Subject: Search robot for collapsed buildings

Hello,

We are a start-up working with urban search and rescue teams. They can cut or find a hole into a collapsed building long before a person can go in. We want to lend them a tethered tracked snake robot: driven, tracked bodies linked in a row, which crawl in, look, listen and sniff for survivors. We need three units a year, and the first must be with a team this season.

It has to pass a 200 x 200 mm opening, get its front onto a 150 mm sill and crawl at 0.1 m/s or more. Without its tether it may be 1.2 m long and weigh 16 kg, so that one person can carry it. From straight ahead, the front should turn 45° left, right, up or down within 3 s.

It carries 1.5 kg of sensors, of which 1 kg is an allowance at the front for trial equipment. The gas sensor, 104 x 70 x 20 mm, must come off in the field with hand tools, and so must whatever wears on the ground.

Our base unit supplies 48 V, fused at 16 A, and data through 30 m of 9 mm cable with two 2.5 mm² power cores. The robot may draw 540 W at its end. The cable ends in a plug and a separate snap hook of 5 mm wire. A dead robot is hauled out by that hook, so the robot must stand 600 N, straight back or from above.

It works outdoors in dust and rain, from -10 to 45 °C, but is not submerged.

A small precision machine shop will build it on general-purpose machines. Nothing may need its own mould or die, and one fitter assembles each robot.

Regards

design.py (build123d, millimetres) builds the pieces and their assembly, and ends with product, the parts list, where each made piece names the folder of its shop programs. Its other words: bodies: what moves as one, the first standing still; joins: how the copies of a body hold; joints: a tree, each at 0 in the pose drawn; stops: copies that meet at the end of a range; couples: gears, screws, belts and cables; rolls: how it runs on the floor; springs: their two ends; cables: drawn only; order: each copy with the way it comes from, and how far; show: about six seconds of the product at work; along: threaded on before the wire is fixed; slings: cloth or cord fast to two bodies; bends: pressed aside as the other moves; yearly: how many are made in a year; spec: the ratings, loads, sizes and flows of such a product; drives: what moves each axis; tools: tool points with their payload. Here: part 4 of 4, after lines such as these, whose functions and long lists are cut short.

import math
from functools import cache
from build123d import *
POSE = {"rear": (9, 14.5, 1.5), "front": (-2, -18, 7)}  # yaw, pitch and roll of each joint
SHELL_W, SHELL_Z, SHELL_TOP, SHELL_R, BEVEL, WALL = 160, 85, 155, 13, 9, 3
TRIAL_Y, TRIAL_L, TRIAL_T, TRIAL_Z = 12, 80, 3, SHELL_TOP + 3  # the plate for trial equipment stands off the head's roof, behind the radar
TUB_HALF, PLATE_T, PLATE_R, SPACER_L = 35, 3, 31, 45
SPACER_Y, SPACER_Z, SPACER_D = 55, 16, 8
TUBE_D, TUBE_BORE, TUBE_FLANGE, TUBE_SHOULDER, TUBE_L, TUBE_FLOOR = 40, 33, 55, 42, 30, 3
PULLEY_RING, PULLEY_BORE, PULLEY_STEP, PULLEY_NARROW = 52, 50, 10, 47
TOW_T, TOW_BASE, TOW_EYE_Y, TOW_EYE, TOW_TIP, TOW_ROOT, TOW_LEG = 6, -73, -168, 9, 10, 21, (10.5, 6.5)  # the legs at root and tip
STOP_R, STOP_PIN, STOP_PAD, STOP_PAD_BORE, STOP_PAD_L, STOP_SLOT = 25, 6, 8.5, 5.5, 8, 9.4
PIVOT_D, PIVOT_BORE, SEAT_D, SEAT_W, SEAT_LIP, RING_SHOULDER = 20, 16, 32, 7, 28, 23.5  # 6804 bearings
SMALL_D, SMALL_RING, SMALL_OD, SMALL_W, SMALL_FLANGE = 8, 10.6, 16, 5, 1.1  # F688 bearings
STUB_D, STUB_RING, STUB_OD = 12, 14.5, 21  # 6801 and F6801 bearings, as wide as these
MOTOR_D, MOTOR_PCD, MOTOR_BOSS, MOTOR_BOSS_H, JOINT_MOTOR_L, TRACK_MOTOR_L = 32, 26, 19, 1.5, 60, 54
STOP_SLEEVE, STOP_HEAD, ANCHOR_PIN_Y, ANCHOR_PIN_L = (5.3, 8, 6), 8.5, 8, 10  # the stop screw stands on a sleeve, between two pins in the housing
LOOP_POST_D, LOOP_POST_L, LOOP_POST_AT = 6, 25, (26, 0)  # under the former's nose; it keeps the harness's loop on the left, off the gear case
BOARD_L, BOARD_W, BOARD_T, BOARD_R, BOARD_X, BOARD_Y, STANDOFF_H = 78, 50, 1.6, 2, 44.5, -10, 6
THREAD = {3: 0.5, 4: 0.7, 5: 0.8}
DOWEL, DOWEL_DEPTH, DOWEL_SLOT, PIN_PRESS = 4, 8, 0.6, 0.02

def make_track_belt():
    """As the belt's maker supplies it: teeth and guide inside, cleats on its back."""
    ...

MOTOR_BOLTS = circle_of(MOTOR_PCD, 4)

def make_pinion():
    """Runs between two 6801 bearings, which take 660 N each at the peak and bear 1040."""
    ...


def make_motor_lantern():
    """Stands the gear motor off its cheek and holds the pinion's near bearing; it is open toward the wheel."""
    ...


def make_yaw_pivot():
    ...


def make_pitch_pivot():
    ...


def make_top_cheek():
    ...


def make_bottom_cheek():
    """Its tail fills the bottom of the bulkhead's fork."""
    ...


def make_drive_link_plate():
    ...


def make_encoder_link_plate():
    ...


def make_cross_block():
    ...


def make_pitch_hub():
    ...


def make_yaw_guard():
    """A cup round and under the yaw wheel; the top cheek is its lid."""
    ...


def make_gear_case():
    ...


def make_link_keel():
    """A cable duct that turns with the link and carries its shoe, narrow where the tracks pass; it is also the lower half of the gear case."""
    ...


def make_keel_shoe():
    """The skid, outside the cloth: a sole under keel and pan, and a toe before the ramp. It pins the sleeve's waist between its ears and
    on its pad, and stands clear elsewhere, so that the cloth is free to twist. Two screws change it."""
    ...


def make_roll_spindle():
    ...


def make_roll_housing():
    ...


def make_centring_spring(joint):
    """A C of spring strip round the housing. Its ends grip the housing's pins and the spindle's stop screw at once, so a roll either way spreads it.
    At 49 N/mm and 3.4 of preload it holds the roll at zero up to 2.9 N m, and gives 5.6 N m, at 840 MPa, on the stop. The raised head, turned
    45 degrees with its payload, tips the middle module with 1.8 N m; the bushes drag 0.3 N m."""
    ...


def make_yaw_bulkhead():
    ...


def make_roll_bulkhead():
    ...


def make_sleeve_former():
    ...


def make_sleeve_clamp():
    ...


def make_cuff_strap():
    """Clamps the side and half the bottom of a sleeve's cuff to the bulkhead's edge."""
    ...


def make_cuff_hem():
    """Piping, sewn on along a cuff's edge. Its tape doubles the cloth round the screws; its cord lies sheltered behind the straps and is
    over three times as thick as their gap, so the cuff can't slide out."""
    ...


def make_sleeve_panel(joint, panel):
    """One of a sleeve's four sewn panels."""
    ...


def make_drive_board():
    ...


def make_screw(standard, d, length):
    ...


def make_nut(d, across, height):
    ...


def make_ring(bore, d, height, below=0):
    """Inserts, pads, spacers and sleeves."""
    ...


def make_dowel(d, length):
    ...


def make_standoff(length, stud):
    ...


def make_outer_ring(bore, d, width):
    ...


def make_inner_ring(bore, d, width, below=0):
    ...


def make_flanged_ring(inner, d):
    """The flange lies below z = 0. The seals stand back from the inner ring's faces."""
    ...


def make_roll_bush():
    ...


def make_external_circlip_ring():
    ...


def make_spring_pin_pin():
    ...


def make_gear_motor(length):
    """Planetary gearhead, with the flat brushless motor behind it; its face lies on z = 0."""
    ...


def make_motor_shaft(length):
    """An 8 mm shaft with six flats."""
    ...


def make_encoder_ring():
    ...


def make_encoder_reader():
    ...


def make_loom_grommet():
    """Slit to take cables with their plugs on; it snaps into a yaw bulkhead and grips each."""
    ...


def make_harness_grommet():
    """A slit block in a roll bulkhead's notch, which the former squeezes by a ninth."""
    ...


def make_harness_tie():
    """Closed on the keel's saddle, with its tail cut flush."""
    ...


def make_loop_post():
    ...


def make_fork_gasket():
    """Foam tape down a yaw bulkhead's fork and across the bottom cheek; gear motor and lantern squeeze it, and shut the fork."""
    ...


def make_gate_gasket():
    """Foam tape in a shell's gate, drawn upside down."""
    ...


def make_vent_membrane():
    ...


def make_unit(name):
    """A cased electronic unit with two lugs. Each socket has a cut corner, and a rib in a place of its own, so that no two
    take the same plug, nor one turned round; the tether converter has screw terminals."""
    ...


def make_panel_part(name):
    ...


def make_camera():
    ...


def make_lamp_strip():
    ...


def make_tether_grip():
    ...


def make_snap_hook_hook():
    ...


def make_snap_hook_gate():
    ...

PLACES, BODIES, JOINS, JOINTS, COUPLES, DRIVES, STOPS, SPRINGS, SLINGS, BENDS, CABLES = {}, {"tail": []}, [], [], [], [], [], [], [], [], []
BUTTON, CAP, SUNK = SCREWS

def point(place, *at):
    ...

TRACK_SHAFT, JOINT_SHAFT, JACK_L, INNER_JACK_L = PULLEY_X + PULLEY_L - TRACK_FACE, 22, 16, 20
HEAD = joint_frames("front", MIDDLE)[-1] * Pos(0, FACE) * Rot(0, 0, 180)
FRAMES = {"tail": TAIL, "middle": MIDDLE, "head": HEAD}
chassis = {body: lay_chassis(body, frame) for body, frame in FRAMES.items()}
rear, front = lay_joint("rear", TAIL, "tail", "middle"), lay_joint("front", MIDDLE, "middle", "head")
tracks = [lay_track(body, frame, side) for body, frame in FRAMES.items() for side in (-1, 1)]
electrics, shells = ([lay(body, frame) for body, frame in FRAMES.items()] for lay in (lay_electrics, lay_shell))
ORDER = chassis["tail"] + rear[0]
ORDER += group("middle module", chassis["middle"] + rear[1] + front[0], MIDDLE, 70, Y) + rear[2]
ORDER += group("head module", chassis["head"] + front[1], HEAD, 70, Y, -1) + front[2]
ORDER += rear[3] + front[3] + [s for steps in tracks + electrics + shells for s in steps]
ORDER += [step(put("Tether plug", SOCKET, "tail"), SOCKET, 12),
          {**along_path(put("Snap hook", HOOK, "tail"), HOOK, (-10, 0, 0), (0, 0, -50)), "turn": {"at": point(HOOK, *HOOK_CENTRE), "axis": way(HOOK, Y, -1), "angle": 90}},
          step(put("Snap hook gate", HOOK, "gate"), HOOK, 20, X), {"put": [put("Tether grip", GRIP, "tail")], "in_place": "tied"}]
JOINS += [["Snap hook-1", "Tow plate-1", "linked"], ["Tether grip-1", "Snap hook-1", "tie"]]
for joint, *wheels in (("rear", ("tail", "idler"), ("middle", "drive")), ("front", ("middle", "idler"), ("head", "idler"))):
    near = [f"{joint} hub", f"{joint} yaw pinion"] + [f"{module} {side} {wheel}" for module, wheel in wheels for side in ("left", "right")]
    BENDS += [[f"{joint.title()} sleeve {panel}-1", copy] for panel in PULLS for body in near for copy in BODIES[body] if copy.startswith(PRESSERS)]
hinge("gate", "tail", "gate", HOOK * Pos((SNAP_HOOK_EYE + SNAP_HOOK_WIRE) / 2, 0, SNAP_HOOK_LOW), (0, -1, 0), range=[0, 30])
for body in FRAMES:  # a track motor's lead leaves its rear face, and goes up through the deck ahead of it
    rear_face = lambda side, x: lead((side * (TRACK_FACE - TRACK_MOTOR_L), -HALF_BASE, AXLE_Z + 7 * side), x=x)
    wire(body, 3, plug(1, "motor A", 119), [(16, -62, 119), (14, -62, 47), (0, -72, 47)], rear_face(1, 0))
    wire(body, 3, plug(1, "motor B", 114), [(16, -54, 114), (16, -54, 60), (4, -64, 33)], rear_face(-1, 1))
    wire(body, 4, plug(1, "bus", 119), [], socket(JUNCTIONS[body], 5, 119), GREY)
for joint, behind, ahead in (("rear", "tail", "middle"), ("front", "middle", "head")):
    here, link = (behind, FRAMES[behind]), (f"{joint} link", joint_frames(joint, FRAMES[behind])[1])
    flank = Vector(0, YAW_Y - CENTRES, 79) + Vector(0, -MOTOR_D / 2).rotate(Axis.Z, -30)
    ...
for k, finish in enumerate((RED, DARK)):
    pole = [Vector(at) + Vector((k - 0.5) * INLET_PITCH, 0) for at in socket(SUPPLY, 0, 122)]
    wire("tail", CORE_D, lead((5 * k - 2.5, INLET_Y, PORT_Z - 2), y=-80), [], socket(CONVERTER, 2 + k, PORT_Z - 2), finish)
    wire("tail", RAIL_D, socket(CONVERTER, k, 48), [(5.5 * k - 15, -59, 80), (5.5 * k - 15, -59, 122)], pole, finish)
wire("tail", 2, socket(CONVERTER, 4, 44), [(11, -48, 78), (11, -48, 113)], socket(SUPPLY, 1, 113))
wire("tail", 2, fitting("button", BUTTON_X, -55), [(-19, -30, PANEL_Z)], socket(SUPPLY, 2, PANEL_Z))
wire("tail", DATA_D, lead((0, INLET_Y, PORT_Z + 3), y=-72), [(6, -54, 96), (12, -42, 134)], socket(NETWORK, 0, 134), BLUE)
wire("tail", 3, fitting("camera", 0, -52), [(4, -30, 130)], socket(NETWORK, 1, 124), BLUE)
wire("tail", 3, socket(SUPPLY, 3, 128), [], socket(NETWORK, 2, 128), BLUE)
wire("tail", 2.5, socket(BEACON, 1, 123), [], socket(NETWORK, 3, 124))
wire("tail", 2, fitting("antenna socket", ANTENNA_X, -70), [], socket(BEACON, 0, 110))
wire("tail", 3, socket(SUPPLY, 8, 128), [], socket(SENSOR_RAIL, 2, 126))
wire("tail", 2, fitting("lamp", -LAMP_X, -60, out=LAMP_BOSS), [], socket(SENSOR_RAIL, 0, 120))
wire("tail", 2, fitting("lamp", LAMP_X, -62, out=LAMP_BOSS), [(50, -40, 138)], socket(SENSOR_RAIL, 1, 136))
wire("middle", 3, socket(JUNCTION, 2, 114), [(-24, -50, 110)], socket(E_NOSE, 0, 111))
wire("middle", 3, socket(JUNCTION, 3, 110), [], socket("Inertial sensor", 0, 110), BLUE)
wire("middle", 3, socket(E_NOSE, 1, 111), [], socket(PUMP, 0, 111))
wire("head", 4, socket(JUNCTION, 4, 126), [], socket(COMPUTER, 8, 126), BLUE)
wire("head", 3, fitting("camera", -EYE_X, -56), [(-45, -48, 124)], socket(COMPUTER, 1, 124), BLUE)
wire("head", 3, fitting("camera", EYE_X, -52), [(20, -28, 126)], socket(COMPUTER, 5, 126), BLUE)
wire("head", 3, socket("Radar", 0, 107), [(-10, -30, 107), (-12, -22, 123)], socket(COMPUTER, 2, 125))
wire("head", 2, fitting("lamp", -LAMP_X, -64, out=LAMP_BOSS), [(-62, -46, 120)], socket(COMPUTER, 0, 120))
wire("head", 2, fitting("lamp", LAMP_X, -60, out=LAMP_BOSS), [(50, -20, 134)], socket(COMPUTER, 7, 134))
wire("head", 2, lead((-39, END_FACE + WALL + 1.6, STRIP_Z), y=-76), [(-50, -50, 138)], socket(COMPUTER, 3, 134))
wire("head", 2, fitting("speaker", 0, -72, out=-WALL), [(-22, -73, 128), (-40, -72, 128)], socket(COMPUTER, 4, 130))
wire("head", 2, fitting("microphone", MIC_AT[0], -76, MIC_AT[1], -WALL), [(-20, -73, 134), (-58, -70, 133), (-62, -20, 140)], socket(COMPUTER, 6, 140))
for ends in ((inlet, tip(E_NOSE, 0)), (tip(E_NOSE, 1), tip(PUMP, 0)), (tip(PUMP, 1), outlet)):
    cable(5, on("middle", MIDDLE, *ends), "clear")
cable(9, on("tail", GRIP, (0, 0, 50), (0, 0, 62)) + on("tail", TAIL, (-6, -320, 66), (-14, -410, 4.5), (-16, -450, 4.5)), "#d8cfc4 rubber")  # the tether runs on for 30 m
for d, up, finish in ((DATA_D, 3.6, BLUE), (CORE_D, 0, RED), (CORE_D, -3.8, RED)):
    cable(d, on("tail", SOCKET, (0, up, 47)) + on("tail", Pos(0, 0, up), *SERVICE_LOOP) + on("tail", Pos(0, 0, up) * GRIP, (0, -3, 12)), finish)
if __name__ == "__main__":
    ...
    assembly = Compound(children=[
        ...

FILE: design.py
        *[place * make_pinion() for place in PLACES["Pinion"]],  # Pinion
        *[place * make_motor_lantern() for place in PLACES["Motor lantern"]],  # Motor lantern
        *[place * make_yaw_pivot() for place in PLACES["Yaw pivot"]],  # Yaw pivot
        *[place * make_pitch_pivot() for place in PLACES["Pitch pivot"]],  # Pitch pivot
        *[place * make_top_cheek() for place in PLACES["Top cheek"]],  # Top cheek
        *[place * make_bottom_cheek() for place in PLACES["Bottom cheek"]],  # Bottom cheek
        *[place * make_drive_link_plate() for place in PLACES["Drive link plate"]],  # Drive link plate
        *[place * make_encoder_link_plate() for place in PLACES["Encoder link plate"]],  # Encoder link plate
        *[place * make_cross_block() for place in PLACES["Cross block"]],  # Cross block
        *[place * make_pitch_hub() for place in PLACES["Pitch hub"]],  # Pitch hub
        *[place * make_yaw_guard() for place in PLACES["Yaw guard"]],  # Yaw guard
        *[place * make_gear_case() for place in PLACES["Gear case"]],  # Gear case
        *[place * make_link_keel() for place in PLACES["Link keel"]],  # Link keel
        *[place * make_keel_shoe() for place in PLACES["Keel shoe"]],  # Keel shoe
        *[place * make_roll_spindle() for place in PLACES["Roll spindle"]],  # Roll spindle
        *[place * make_roll_housing() for place in PLACES["Roll housing"]],  # Roll housing
        *[place * make_centring_spring("rear") for place in PLACES["Rear centring spring"]],  # Rear centring spring
        *[place * make_centring_spring("front") for place in PLACES["Front centring spring"]],  # Front centring spring
        *[place * make_yaw_bulkhead() for place in PLACES["Yaw bulkhead"]],  # Yaw bulkhead
        *[place * make_roll_bulkhead() for place in PLACES["Roll bulkhead"]],  # Roll bulkhead
        *[place * make_ring(STOP_PAD_BORE, STOP_PAD, STOP_PAD_L) for place in PLACES["Stop pad"]],  # Stop pad
        *[place * make_sleeve_former() for place in PLACES["Sleeve former"]],  # Sleeve former
        *[place * make_sleeve_clamp() for place in PLACES["Sleeve clamp"]],  # Sleeve clamp
        *[place * make_cuff_strap() for place in PLACES["Cuff strap"]],  # Cuff strap
        *[place * make_sleeve_panel("rear", "top") for place in PLACES["Rear sleeve top"]],  # Rear sleeve top
        *[place * make_sleeve_panel("rear", "right") for place in PLACES["Rear sleeve right"]],  # Rear sleeve right
        *[place * make_sleeve_panel("rear", "bottom") for place in PLACES["Rear sleeve bottom"]],  # Rear sleeve bottom
        *[place * make_sleeve_panel("rear", "left") for place in PLACES["Rear sleeve left"]],  # Rear sleeve left
        *[place * make_sleeve_panel("front", "top") for place in PLACES["Front sleeve top"]],  # Front sleeve top
        *[place * make_sleeve_panel("front", "right") for place in PLACES["Front sleeve right"]],  # Front sleeve right
        *[place * make_sleeve_panel("front", "bottom") for place in PLACES["Front sleeve bottom"]],  # Front sleeve bottom
        *[place * make_sleeve_panel("front", "left") for place in PLACES["Front sleeve left"]],  # Front sleeve left
        *[place * make_drive_board() for place in PLACES["Drive board"]],  # Drive board
        *[place * make_gear_motor(TRACK_MOTOR_L) for place in PLACES["Track gear motor"]],  # Track gear motor
        *[place * make_motor_shaft(TRACK_SHAFT) for place in PLACES["Track motor shaft"]],  # Track motor shaft
        *[place * make_gear_motor(JOINT_MOTOR_L) for place in PLACES["Joint gear motor"]],  # Joint gear motor
        *[place * make_motor_shaft(JOINT_SHAFT) for place in PLACES["Joint motor shaft"]],  # Joint motor shaft
        *[place * make_encoder_ring() for place in PLACES["Joint encoder ring"]],  # Joint encoder ring
        *[place * make_encoder_reader() for place in PLACES["Joint encoder reader"]],  # Joint encoder reader
        *[place * make_outer_ring(24.1, SEAT_D, SEAT_W) for place in PLACES["Pivot bearing outer ring"]],  # Pivot bearing outer ring
        *[place * make_inner_ring(PIVOT_D, 23.8, SEAT_W) for place in PLACES["Pivot bearing inner ring"]],  # Pivot bearing inner ring
        *[place * make_outer_ring(44.5, PULLEY_RING, SEAT_W) for place in PLACES["Pulley bearing outer ring"]],  # Pulley bearing outer ring
        *[place * make_inner_ring(TUBE_D, 44.2, SEAT_W) for place in PLACES["Pulley bearing inner ring"]],  # Pulley bearing inner ring
        *[place * make_flanged_ring(SMALL_RING, SMALL_OD) for place in PLACES["Small bearing outer ring"]],  # Small bearing outer ring
        *[place * make_inner_ring(SMALL_D, SMALL_RING, SMALL_W, SMALL_FLANGE) for place in PLACES["Small bearing inner ring"]],  # Small bearing inner ring
        *[place * make_flanged_ring(STUB_RING, STUB_OD) for place in PLACES["Stub bearing outer ring"]],  # Stub bearing outer ring
        *[place * make_inner_ring(STUB_D, STUB_RING, SMALL_W, SMALL_FLANGE) for place in PLACES["Stub bearing inner ring"]],  # Stub bearing inner ring
        *[place * make_outer_ring(15.2, STUB_OD, SMALL_W) for place in PLACES["Pinion bearing outer ring"]],  # Pinion bearing outer ring
        *[place * make_inner_ring(STUB_D, 14.9, SMALL_W) for place in PLACES["Pinion bearing inner ring"]],  # Pinion bearing inner ring
        *[place * make_roll_bush() for place in PLACES["Roll bush"]],  # Roll bush
        *[place * make_external_circlip_ring() for place in PLACES["Spindle circlip"]],  # Spindle circlip
        *[place * make_ring(3.2, SPACER_D, SPACER_L) for place in PLACES["Plate spacer"]],  # Plate spacer
        *[place * make_standoff(STANDOFF_H, 3) for place in PLACES["Board standoff"]],  # Board standoff
        *[place * make_dowel(DOWEL, 14) for place in PLACES["Dowel 4x14"]],  # Dowel 4x14
        *[place * make_dowel(STOP_PIN, 16) for place in PLACES["Stop pin"]],  # Stop pin
        *[place * make_dowel(DOWEL, ANCHOR_PIN_L) for place in PLACES["Spring anchor pin"]],  # Spring anchor pin
        *[place * make_ring(*STOP_SLEEVE) for place in PLACES["Stop sleeve"]],  # Stop sleeve
        *[place * make_spring_pin_pin() for place in PLACES["Cross pin"]],  # Cross pin
        *[place * make_track_belt() for place in PLACES["Track belt"]],  # Track belt
        *[place * make_ring(3, 4, 4, 4) for place in PLACES["Insert M3"]],  # Insert M3
        *[place * make_cuff_hem() for place in PLACES["Cuff hem"]],  # Cuff hem
        *[place * make_loom_grommet() for place in PLACES["Loom grommet"]],  # Loom grommet
        *[place * make_harness_grommet() for place in PLACES["Harness grommet"]],  # Harness grommet
        *[place * make_harness_tie() for place in PLACES["Harness tie"]],  # Harness tie
        *[place * make_loop_post() for place in PLACES["Loop post"]],  # Loop post
        *[place * make_fork_gasket() for place in PLACES["Fork gasket"]],  # Fork gasket
        *[place * make_gate_gasket() for place in PLACES["Gate gasket"]],  # Gate gasket
        *[place * make_vent_membrane() for place in PLACES["Vent membrane"]],  # Vent membrane
        *[place * make_screw(CAP, 3, JACK_L) for place in PLACES["Jack screw"]],  # Jack screw
        *[place * make_nut(3, 5.5, 2.4) for place in PLACES["Jack nut"]],  # Jack nut
        *[place * make_screw(BUTTON, 3, 6) for place in PLACES["Button screw M3x6, thread lock"]],  # Button screw M3x6, thread lock
        *[place * make_screw(BUTTON, 3, 8) for place in PLACES["Button screw M3x8, thread lock"]],  # Button screw M3x8, thread lock
        *[place * make_screw(BUTTON, 3, 10) for place in PLACES["Button screw M3x10, thread lock"]],  # Button screw M3x10, thread lock
        *[place * make_screw(BUTTON, 3, 12) for place in PLACES["Button screw M3x12, thread lock"]],  # Button screw M3x12, thread lock
        *[place * make_screw(BUTTON, 4, 10) for place in PLACES["Button screw M4x10, thread lock"]],  # Button screw M4x10, thread lock
        *[place * make_screw(CAP, 3, 20) for place in PLACES["Cap screw M3x20, thread lock"]],  # Cap screw M3x20, thread lock
        *[place * make_screw(CAP, 3, 50) for place in PLACES["Cap screw M3x50, thread lock"]],  # Cap screw M3x50, thread lock
        *[place * make_screw(CAP, 3, 60) for place in PLACES["Cap screw M3x60, thread lock"]],  # Cap screw M3x60, thread lock
        *[place * make_screw(CAP, 3, 70) for place in PLACES["Cap screw M3x70, thread lock"]],  # Cap screw M3x70, thread lock
        *[place * make_screw(CAP, 4, 10) for place in PLACES["Cap screw M4x10, thread lock"]],  # Cap screw M4x10, thread lock
        *[place * make_screw(CAP, 4, 12) for place in PLACES["Cap screw M4x12, thread lock"]],  # Cap screw M4x12, thread lock
        *[place * make_screw(CAP, 4, 16) for place in PLACES["Cap screw M4x16, thread lock"]],  # Cap screw M4x16, thread lock
        *[place * make_screw(CAP, 5, 16) for place in PLACES["Cap screw M5x16, thread lock"]],  # Cap screw M5x16, thread lock
        *[place * make_screw(CAP, 5, 10) for place in PLACES["Cap screw M5x10, thread lock"]],  # Cap screw M5x10, thread lock
        *[place * make_screw(SUNK, 3, 8) for place in PLACES["Countersunk screw M3x8, thread lock"]],  # Countersunk screw M3x8, thread lock
        *[place * make_screw(SUNK, 3, 10) for place in PLACES["Countersunk screw M3x10, thread lock"]],  # Countersunk screw M3x10, thread lock
        *[place * make_screw(SUNK, 3, 30) for place in PLACES["Countersunk screw M3x30, thread lock"]],  # Countersunk screw M3x30, thread lock
        *[place * make_screw(SUNK, 4, 16) for place in PLACES["Countersunk screw M4x16, thread lock"]],  # Countersunk screw M4x16, thread lock
        *[place * make_camera() for place in PLACES["Video camera"]],  # Video camera
        *[place * make_panel_part("camera window") for place in PLACES["Video camera window"]],  # Video camera window
        *[place * make_camera() for place in PLACES["Infrared camera"]],  # Infrared camera
        *[place * make_panel_part("camera window") for place in PLACES["Infrared camera window"]],  # Infrared camera window
        *[place * make_panel_part("lamp") for place in PLACES["Lamp"]],  # Lamp
        *[place * make_panel_part("lamp lens") for place in PLACES["Lamp lens"]],  # Lamp lens
        *[place * make_lamp_strip() for place in PLACES["Lamp strip"]],  # Lamp strip
        *[place * make_panel_part("button") for place in PLACES["Push button"]],  # Push button
        *[place * make_panel_part("button cap") for place in PLACES["Push button cap"]],  # Push button cap
        *[place * make_panel_part("antenna socket") for place in PLACES["Antenna socket"]],  # Antenna socket
        *[place * make_panel_part("tether socket") for place in PLACES["Tether socket"]],  # Tether socket
        *[place * make_panel_part("tether plug") for place in PLACES["Tether plug"]],  # Tether plug
        *[place * make_panel_part("vent") for place in PLACES["Vent plug"]],  # Vent plug
        *[place * make_nut(22, 26, 3) for place in PLACES["Panel nut M22"]],  # Panel nut M22
        *[place * make_nut(19, 22, 3) for place in PLACES["Panel nut M19"]],  # Panel nut M19
        *[place * make_nut(16, 19, 3) for place in PLACES["Panel nut M16"]],  # Panel nut M16
        *[place * make_nut(12, 14, 2) for place in PLACES["Panel nut M12"]],  # Panel nut M12
        *[place * make_nut(6.35, 8, 2) for place in PLACES["Antenna nut"]],  # Antenna nut
        *[place * make_panel_part("speaker") for place in PLACES["Speaker"]],  # Speaker
        *[place * make_panel_part("microphone") for place in PLACES["Microphone"]],  # Microphone
        *[place * make_panel_part("air filter") for place in PLACES["Air filter"]],  # Air filter
        *[place * make_snap_hook_hook() for place in PLACES["Snap hook"]],  # Snap hook
        *[place * make_snap_hook_gate() for place in PLACES["Snap hook gate"]],  # Snap hook gate
        *[place * make_tether_grip() for place in PLACES["Tether grip"]],  # Tether grip
        *[place * make_unit("Tether converter") for place in PLACES["Tether converter"]],  # Tether converter
        *[place * make_unit("Supply junction") for place in PLACES["Supply junction"]],  # Supply junction
        *[place * make_unit("Harness junction") for place in PLACES["Harness junction"]],  # Harness junction
        *[place * make_unit("Inertial sensor") for place in PLACES["Inertial sensor"]],  # Inertial sensor
        *[place * make_unit("Network switch") for place in PLACES["Network switch"]],  # Network switch
        *[place * make_unit("Sensor converter") for place in PLACES["Sensor converter"]],  # Sensor converter
        *[place * make_unit("Radio beacon") for place in PLACES["Radio beacon"]],  # Radio beacon
        *[place * make_unit("Air pump") for place in PLACES["Air pump"]],  # Air pump
        *[place * make_unit("Video computer") for place in PLACES["Video computer"]],  # Video computer
        *[place * make_unit("Radar") for place in PLACES["Radar"]],  # Radar
        *[place * make_unit("Electronic nose") for place in PLACES["Electronic nose"]],  # Electronic nose
    ])

AL6061, AL7075, AL5052 = "aluminium 6061-T6", "aluminium 7075-T6", "aluminium 5052-H32"
ACETAL, GEAR_STEEL, SPRING_STRIP = "acetal (POM)", "case-hardening steel 16MnCr5", "stainless spring steel 301"
YELLOW, LEMON, BLACK = "#e6ac00 paint", "#d9d61e fabric", "black anodised"
CLASS_12_9 = CLASS_10_9 = "zinc steel"  # screws of these classes are zinc-flake coated; the others are A2-70
TRACK_MOTOR = "brushless planetary gear motor 32 mm, 24 V 20 W, 130 to 1, 36 rpm, 3 N m, 6 N m peak, Hall encoder, hexagon shaft 7"
JOINT_MOTOR = "brushless planetary gear motor 32 mm, 24 V 30 W, 190 to 1, 20 rpm, 6 N m, 11 N m peak, Hall sensors, hexagon shaft 7"
ENCODER = "magnetic encoder ring and reader 34, bore 22, absolute 12 bit"
PULLEY_BEARING, SMALL_BEARING = "thin section ball bearing 40 x 52 x 7, sealed, 3.4 kN", "flanged ball bearing F688-2RS 8 x 16 x 5"
STUB_BEARING = "flanged ball bearing F6801-2RS 12 x 21 x 5"
CAMERA, THERMAL = "sealed HD network camera, M22 barrel with a flat, 12 V 2 W", "thermal infrared camera 160 x 120, M22 barrel with a flat, 12 V 1 W"
LAMP, SWITCH = "white LED panel lamp 12 mm, 12 V 1 W", "sealed stainless push button, M19 barrel, latching, with flying leads, 60 V 3 A"
FOAM_TAPE = "self-adhesive closed-cell foam tape 4 x 1.5, cut to length"
SNAP_HOOK = "snap hook DIN 5299 C 50 x 5, zinc steel, 100 kg"


def made(folder, material, finish):
    return {"folder": folder, "material": material, "finish": finish}


def bought(name, finish, grams, material="steel", **more):
    return {"bought": name, "finish": finish, "grams": grams, "material": material, **more}


def thread(male, d, z0, z1, pitch=None, at=(0, 0)):
    return {"male": male, "d": d, "pitch": pitch or THREAD[d], "from": [*at, z0], "to": [*at, z1]}


def stance(rear, front):
    """Joint values for angles that are measured from the straight robot."""
    return {f"{joint} {axis}": angle - drawn for joint, angles in (("rear", rear), ("front", front)) for axis, angle, drawn in zip(("yaw", "pitch", "roll"), angles, POSE[joint])}


def crawl(degrees):
    """The tail's right track follows by "rolls"."""
    return {f"{module} {side} drive": degrees for module in FRAMES for side in ("left", "right") if (module, side) != ("tail", "right")}


MOTOR_THREADS = [thread(False, 3, 0, -7, at=at) for at in MOTOR_BOLTS]

product = {
    "name": "Tethered tracked snake robot for search and rescue",
    "yearly": 3,
    "pieces": {
        "Tail shell": made("tail_shell", "PA12", YELLOW),
        "Head shell": made("head_shell", "PA12", YELLOW),
        "Trial plate": made("trial_plate", AL5052, BLACK),
        "Middle hood": made("middle_hood", "PA12", YELLOW),
        "Middle cap": made("middle_cap", "PA12", YELLOW),
        "End gasket": made("end_gasket", "foam", "black foam"),
        "Middle gasket": made("middle_gasket", "foam", "black foam"),
        "Seam gasket": made("seam_gasket", "foam", "black foam"),
        "Tail deck": made("tail_deck", AL5052, "aluminium"),
        "Middle deck": made("middle_deck", AL5052, "aluminium"),
        "Head deck": made("head_deck", AL5052, "aluminium"),
        "Tail tub": made("tail_tub", AL6061, BLACK),
        "Chassis tub": made("chassis_tub", AL6061, BLACK),
        "End cover": made("end_cover", AL5052, BLACK),
        "Tow plate": made("tow_plate", AL7075, "polished aluminium"),
        "Outer track plate": made("outer_plate", AL6061, BLACK),
        "Inner track plate": made("inner_plate", AL6061, BLACK),
        "Motor tube": made("motor_tube", AL6061, "aluminium"),
        "Drive pulley": made("drive_pulley", AL6061, "aluminium"),
        "Idler": made("idler", ACETAL, "black plastic"),
        "Idler axle": made("idler_axle", "stainless steel 303", "stainless steel"),
        "Tension block": made("tension_block", AL6061, BLACK),
        "Tension anchor": made("tension_anchor", AL6061, "aluminium"),
        "Axle slider": made("axle_slider", AL7075, "aluminium"),
        "Track guide": made("track_guide", ACETAL, "black plastic"),
        "Gear wheel": made("gear_wheel", GEAR_STEEL, "blackened steel"),
        "Pinion": made("pinion", GEAR_STEEL, "blackened steel"),
        "Motor lantern": made("motor_lantern", AL6061, "aluminium"),
        "Yaw pivot": made("yaw_pivot", AL7075, "aluminium"),
        "Pitch pivot": made("pitch_pivot", AL7075, "aluminium"),
        "Top cheek": made("top_cheek", AL7075, "aluminium"),
        "Bottom cheek": made("bottom_cheek", AL7075, "aluminium"),
        "Drive link plate": made("drive_link_plate", AL7075, "aluminium"),
        "Encoder link plate": made("encoder_link_plate", AL7075, "aluminium"),
        "Cross block": made("cross_block", AL7075, "aluminium"),
        "Pitch hub": made("pitch_hub", AL7075, "aluminium"),
        "Yaw guard": made("yaw_guard", "PA12", "white plastic"),
        "Gear case": made("gear_case", "PA12", "white plastic"),
        "Link keel": made("link_keel", "PA12", "white plastic"),
        "Keel shoe": made("keel_shoe", "PA12", "#d9d61e plastic"),
        "Roll spindle": made("roll_spindle", AL7075, "aluminium"),
        "Roll housing": made("roll_housing", AL7075, "aluminium"),
        "Rear centring spring": made("rear_centring_spring", SPRING_STRIP, "stainless steel"),
        "Front centring spring": made("front_centring_spring", SPRING_STRIP, "stainless steel"),
        "Yaw bulkhead": made("yaw_bulkhead", AL7075, "aluminium"),
        "Roll bulkhead": made("roll_bulkhead", AL7075, "aluminium"),
        "Stop pad": made("stop_pad", "TPU", "red rubber"),
        "Sleeve former": made("sleeve_former", AL6061, "aluminium"),
        "Sleeve clamp": made("sleeve_clamp", AL5052, "#262c42 paint"),
        "Cuff strap": made("cuff_strap", AL5052, "#d9d61e paint"),
        "Rear sleeve top": made("rear_sleeve_top", "fabric", LEMON),
        "Rear sleeve right": made("rear_sleeve_right", "fabric", LEMON),
        "Rear sleeve bottom": made("rear_sleeve_bottom", "fabric", LEMON),
        "Rear sleeve left": made("rear_sleeve_left", "fabric", LEMON),
        "Front sleeve top": made("front_sleeve_top", "fabric", LEMON),
        "Front sleeve right": made("front_sleeve_right", "fabric", LEMON),
        "Front sleeve bottom": made("front_sleeve_bottom", "fabric", LEMON),
        "Front sleeve left": made("front_sleeve_left", "fabric", LEMON),
        "Drive board": made("drive_board", "FR4", "green"),
        "Track gear motor": bought(TRACK_MOTOR, "steel", 185, threads=MOTOR_THREADS),
        "Track motor shaft": bought(TRACK_MOTOR, "steel", 15),
        "Joint gear motor": bought(JOINT_MOTOR, "steel", 245, threads=MOTOR_THREADS),
        "Joint motor shaft": bought(JOINT_MOTOR, "steel", 15),
        "Joint encoder ring": bought(ENCODER, "aluminium", 14, material="aluminium"),
        "Joint encoder reader": bought(ENCODER, "black plastic", 3, material="plastic"),
        "Pivot bearing outer ring": {"bought": "BEARING 6804"},
        "Pivot bearing inner ring": {"bought": "BEARING 6804"},
        "Pulley bearing outer ring": bought(PULLEY_BEARING, "steel", 19),
        "Pulley bearing inner ring": bought(PULLEY_BEARING, "steel", 13),
        "Small bearing outer ring": bought(SMALL_BEARING, "steel", 3.2),
        "Small bearing inner ring": bought(SMALL_BEARING, "steel", 1.4),
        "Stub bearing outer ring": bought(STUB_BEARING, "blackened steel", 4.8),
        "Stub bearing inner ring": bought(STUB_BEARING, "steel", 2.2),
        "Pinion bearing outer ring": {"bought": "BEARING 6801"},
        "Pinion bearing inner ring": {"bought": "BEARING 6801"},
        "Roll bush": bought("flanged composite bush 20 x 23 x 11.5, flange 30", "tin-plated steel", 12, material="mild steel strip with sintered bronze and PTFE lining"),
        "Spindle circlip": bought("shaft circlip DIN 471 20 x 1.2, groove 19 x 1.3", "blackened spring steel", 1.308, material="spring steel"),
        "Plate spacer": bought("round spacer 8 x 3.2 x 45, aluminium", "aluminium", 5.1, material="aluminium"),
        "Board standoff": bought("male-female hexagon standoff M3 x 6 + 3, nickel-plated brass", "nickel", 1.2, material="brass, nickel-plated", threads=[thread(True, 3, 0, -3), thread(False, 3, STANDOFF_H, 0.8)]),
        "Dowel 4x14": {"bought": "ISO2338 4x14"},
        "Stop pin": bought("hardened dowel pin 6 m6 x 16, steel, ISO 8734", "ground steel", 3.55, material="hardened steel, 60 HRC"),
        "Spring anchor pin": bought("hardened dowel pin 4 m6 x 10, steel, ISO 8734", "ground steel", 0.98, material="hardened steel, 60 HRC"),
        "Stop sleeve": bought("spacer sleeve 8 x 5.3 x 6, stainless", "stainless steel", 1.3, material="stainless steel 304"),
        "Cross pin": bought("slotted spring pin ISO 8752 5 x 28, heavy duty, 17.54 kN", "oiled spring steel", 2.57, material="spring steel"),

        "Track belt": bought("endless timing belt T10 550 x 44 with K8 guide and 22 welded cleats, polyurethane, aramid cords, 4 kN", "black rubber", 156, material="TPU rubber"),
        "Insert M3": {"bought": "INSERT M3x4"},
        "Cuff hem": bought("polyester piping, cord 2 mm on a tape 6 x 0.3, cut to length and punched", LEMON, 1.1, material="polyester fabric"),
        "Loom grommet": bought("slit sealing insert for five cables with strain relief, hole 18, wall 10", "black rubber", 3.2, material="rubber EPDM"),
        "Harness grommet": bought("slit sealing insert for two cables 5.5 with strain relief, notch 22 x 12, wall 10", "black rubber", 3.8, material="rubber EPDM"),
        "Harness tie": bought("cable tie 3.6 x 140, nylon, 180 N", "natural white nylon", 0.71, material="pa66", flexible=True),
        "Loop post": bought("aluminium round spacer M3 x 25, threaded, outside 6", "aluminium", 1.51, material="aluminium", threads=[thread(False, 3, 0, LOOP_POST_L)]),
        "Fork gasket": bought(FOAM_TAPE, "black foam", 0.2, material="foam"),
        "Gate gasket": bought(FOAM_TAPE, "black foam", 0.2, material="foam"),
        "Vent membrane": bought("self-adhesive water-repellent vent mesh, woven polyester, 20 micron, cut to size", "dark grey", 0.4, material="polyester fabric"),
        "Jack screw": {"bought": "ISO4762 M3x16", "finish": "stainless steel"},
        "Jack nut": {"bought": "ISO4032 M3", "finish": "stainless steel"},
        "Button screw M3x6, thread lock": {"bought": "ISO7380 M3x6", "finish": "stainless steel"},
        "Button screw M3x8, thread lock": {"bought": "ISO7380 M3x8", "finish": "stainless steel"},
        "Button screw M3x10, thread lock": {"bought": "ISO7380 M3x10", "finish": "stainless steel"},
        "Button screw M3x12, thread lock": {"bought": "ISO7380 M3x12", "finish": "stainless steel"},
        "Button screw M4x10, thread lock": {"bought": "ISO7380 M4x10", "finish": "stainless steel"},
        "Cap screw M3x20, thread lock": {"bought": "ISO4762 M3x20", "finish": "stainless steel"},
        "Cap screw M3x50, thread lock": {"bought": "ISO4762 M3x50", "finish": CLASS_12_9},
        "Cap screw M3x60, thread lock": {"bought": "ISO4762 M3x60", "finish": CLASS_12_9},
        "Cap screw M3x70, thread lock": {"bought": "ISO4762 M3x70", "finish": "stainless steel"},
        "Cap screw M4x10, thread lock": {"bought": "ISO4762 M4x10", "finish": CLASS_12_9},
        "Cap screw M4x12, thread lock": {"bought": "ISO4762 M4x12", "finish": CLASS_12_9},
        "Cap screw M4x16, thread lock": {"bought": "ISO4762 M4x16", "finish": CLASS_12_9},
        "Cap screw M5x16, thread lock": {"bought": "ISO4762 M5x16", "finish": CLASS_12_9},
        "Cap screw M5x10, thread lock": {"bought": "ISO4762 M5x10", "finish": CLASS_12_9},
        "Countersunk screw M3x8, thread lock": {"bought": "ISO10642 M3x8", "finish": "stainless steel"},
        "Countersunk screw M3x10, thread lock": {"bought": "ISO10642 M3x10", "finish": "stainless steel"},
        "Countersunk screw M3x30, thread lock": {"bought": "ISO10642 M3x30", "finish": CLASS_10_9},
        "Countersunk screw M4x16, thread lock": {"bought": "ISO10642 M4x16", "finish": CLASS_10_9},
        "Video camera": bought(CAMERA, "stainless steel", 45, threads=[thread(True, 22, 0, -12, 1)]),
        "Video camera window": bought(CAMERA, "black plastic", 3, material="PC"),
        "Infrared camera": bought(THERMAL, "stainless steel", 60, threads=[thread(True, 22, 0, -12, 1)]),
        "Infrared camera window": bought(THERMAL, "dark grey", 5, material="germanium"),
        "Lamp": bought(LAMP, "chrome", 11, material="brass, nickel-plated"),
        "Lamp lens": bought(LAMP, "#fbffd8 plastic", 0.4, material="PC"),
        "Lamp strip": bought("strip of four white LEDs with resistors, 12 V 1 W", "#fbffd8 plastic", 4, material="FR4"),
        "Push button": bought(SWITCH, "stainless steel", 22, material="stainless steel 304", threads=[thread(True, 19, 0, -16, 1)]),
        "Push button cap": bought(SWITCH, "stainless steel", 3.6, material="stainless steel 304"),
        "Antenna socket": bought("sealed SMA bulkhead socket", "nickel", 6, material="brass, nickel-plated", threads=[thread(True, 6.35, 0, -8, 0.7)]),
        "Tether socket": bought("sealed circular panel socket M16, 2 power and 4 data contacts, 60 V 16 A", "nickel", 22, material="brass, nickel-plated",
                                threads=[thread(True, 16, 0, -8, 1), thread(True, 14, 11, 2.5, 1)]),
        "Tether plug": bought("sealed circular cable plug with locking ring, keyed, 60 V 16 A", "nickel", 40, material="brass, nickel-plated", threads=[thread(False, 14, 3, 11, 1)]),
        "Vent plug": bought("membrane vent plug M16", "black plastic", 4, material="PA6", threads=[thread(True, 16, 0, -8, 1)]),
        "Panel nut M22": bought("panel nut M22 x 1", "nickel", 4, material="brass, nickel-plated", threads=[thread(False, 22, 0, 3, 1)]),
        "Panel nut M19": bought("panel nut M19 x 1", "nickel", 4, material="brass, nickel-plated", threads=[thread(False, 19, 0, 3, 1)]),
        "Panel nut M16": bought("panel nut M16 x 1", "nickel", 3, material="brass, nickel-plated", threads=[thread(False, 16, 0, 3, 1)]),
        "Panel nut M12": bought("panel nut M12 x 1", "nickel", 1, material="brass, nickel-plated", threads=[thread(False, 12, 0, 2, 1)]),
        "Antenna nut": bought("panel nut 1/4-36", "nickel", 0.5, material="brass, nickel-plated", threads=[thread(False, 6.35, 0, 2, 0.7)]),
        "Speaker": bought("waterproof loudspeaker 28 x 5, 8 ohm, 1 W", "black", 6),
        "Microphone": bought("waterproof microphone 9.7 mm with leads, -44 dB", "aluminium", 0.8, material="aluminium"),
        "Air filter": bought("capped membrane dust filter M12 with hose nipple", "black plastic", 3, material="PP", threads=[thread(True, 12, 0, -8, 1)]),
        "Snap hook": bought(SNAP_HOOK, "zinc steel", 13.3, material="mild steel"),
        "Snap hook gate": bought(SNAP_HOOK, "zinc steel", 3.7, material="mild steel"),
        "Tether grip": bought("taped cable grip with a cord eye, for 9 mm cable, 2 kN", "#33322f rubber", 16, material="aramid cord"),
        "Tether converter": bought("DC-DC converter 36 to 75 V in, 24 V 600 W, limited to 27 A, half brick in a case, with screw terminals, input fuse and enable", "aluminium", 130, material="aluminium"),
        "Supply junction": bought("distribution box with a 24 V 30 A inlet and coded sockets for 24 V 15 A, 12 V, enable, CAN and Ethernet, fused outputs", "grey plastic", 42, material="plastic"),
        "Harness junction": bought("distribution box with coded sockets for 24 V 15 A, 12 V, CAN and Ethernet, fused outputs", "grey plastic", 32, material="plastic"),
        "Inertial sensor": bought("nine-axis inertial sensor, CAN, 12 V 0.5 W", "orange plastic", 15, material="plastic"),
        "Network switch": bought("five-port Ethernet switch with CAN gateway, 12 V 2 W", "aluminium", 30, material="aluminium"),
        "Sensor converter": bought("DC-DC converter 24 V to 12 V 40 W, with terminals", "black plastic", 25, material="plastic"),
        "Radio beacon": bought("position beacon radio with SMA lead, 12 V 1 W", "grey plastic", 12, material="plastic"),
        "Air pump": bought("diaphragm air pump 12 V 1 W, 1 l/min", "black plastic", 35, material="plastic"),
        "Video computer": bought("embedded video and audio computer with Ethernet and 12 V outputs, 12 V 6 W", "aluminium", 75, material="aluminium"),
        "Radar": bought("ultra-wideband breathing radar, 12 V 1 W", "white plastic", 35, material="plastic"),
        "Electronic nose": bought("gas sensor array for CO2, CO, O2, H2S and flammable gas, 12 V 3 W", "grey plastic", 180, material="plastic"),
    },
    "bodies": BODIES,
    "joins": JOINS,
    "joints": JOINTS,
    "stops": STOPS,
    "couples": COUPLES,
    "drives": DRIVES,
    "springs": SPRINGS,
    "slings": SLINGS,
    "bends": BENDS,
    "cables": CABLES,
    "order": ORDER,
    "rolls": {"along": [0, 1, 0], "wheels": [["tail left drive", "Drive pulley-1"], ["tail right drive", "Drive pulley-2"]], "driven_by": "tail left drive"},
    "tools": [{"on": "Trial plate-1", "at": point(HEAD, 0, TRIAL_Y, TRIAL_Z + TRIAL_T), "payload_kg": 1}],  # with the sensors that are drawn, 1.5 kg
    "show": [
        {"light": True, "seconds": 0.3},
        {"move": stance(rear=(3, 1.4, 0), front=(0, -3.4, 0)), "seconds": 1.1},
        {"move": crawl(240), "seconds": 1.1, "steady": True},
        {"move": stance(rear=(3, 1.4, 0), front=(16, 32, 0)), "seconds": 1.9},
        {"move": {**stance(rear=(24, 1.4, 0), front=(-9, 10, 0)), **crawl(600)}, "seconds": 2},
    ],
    "spec": {
        "grams": 12000,
        "use": "vehicle, outdoor",
        "celsius": [-10, 45],
        "volts": 48,
        "watts": 540,
        # over four times its weight on the tether, in line and from above
        "loads": [{"on": "Tow plate-1", "newtons": 600, "way": pull, "at": [0, TOW_EYE_Y, SHELL_Z - TOW_T / 2]} for pull in ([0, -1, 0], [0, 0, 1])],
    },
}
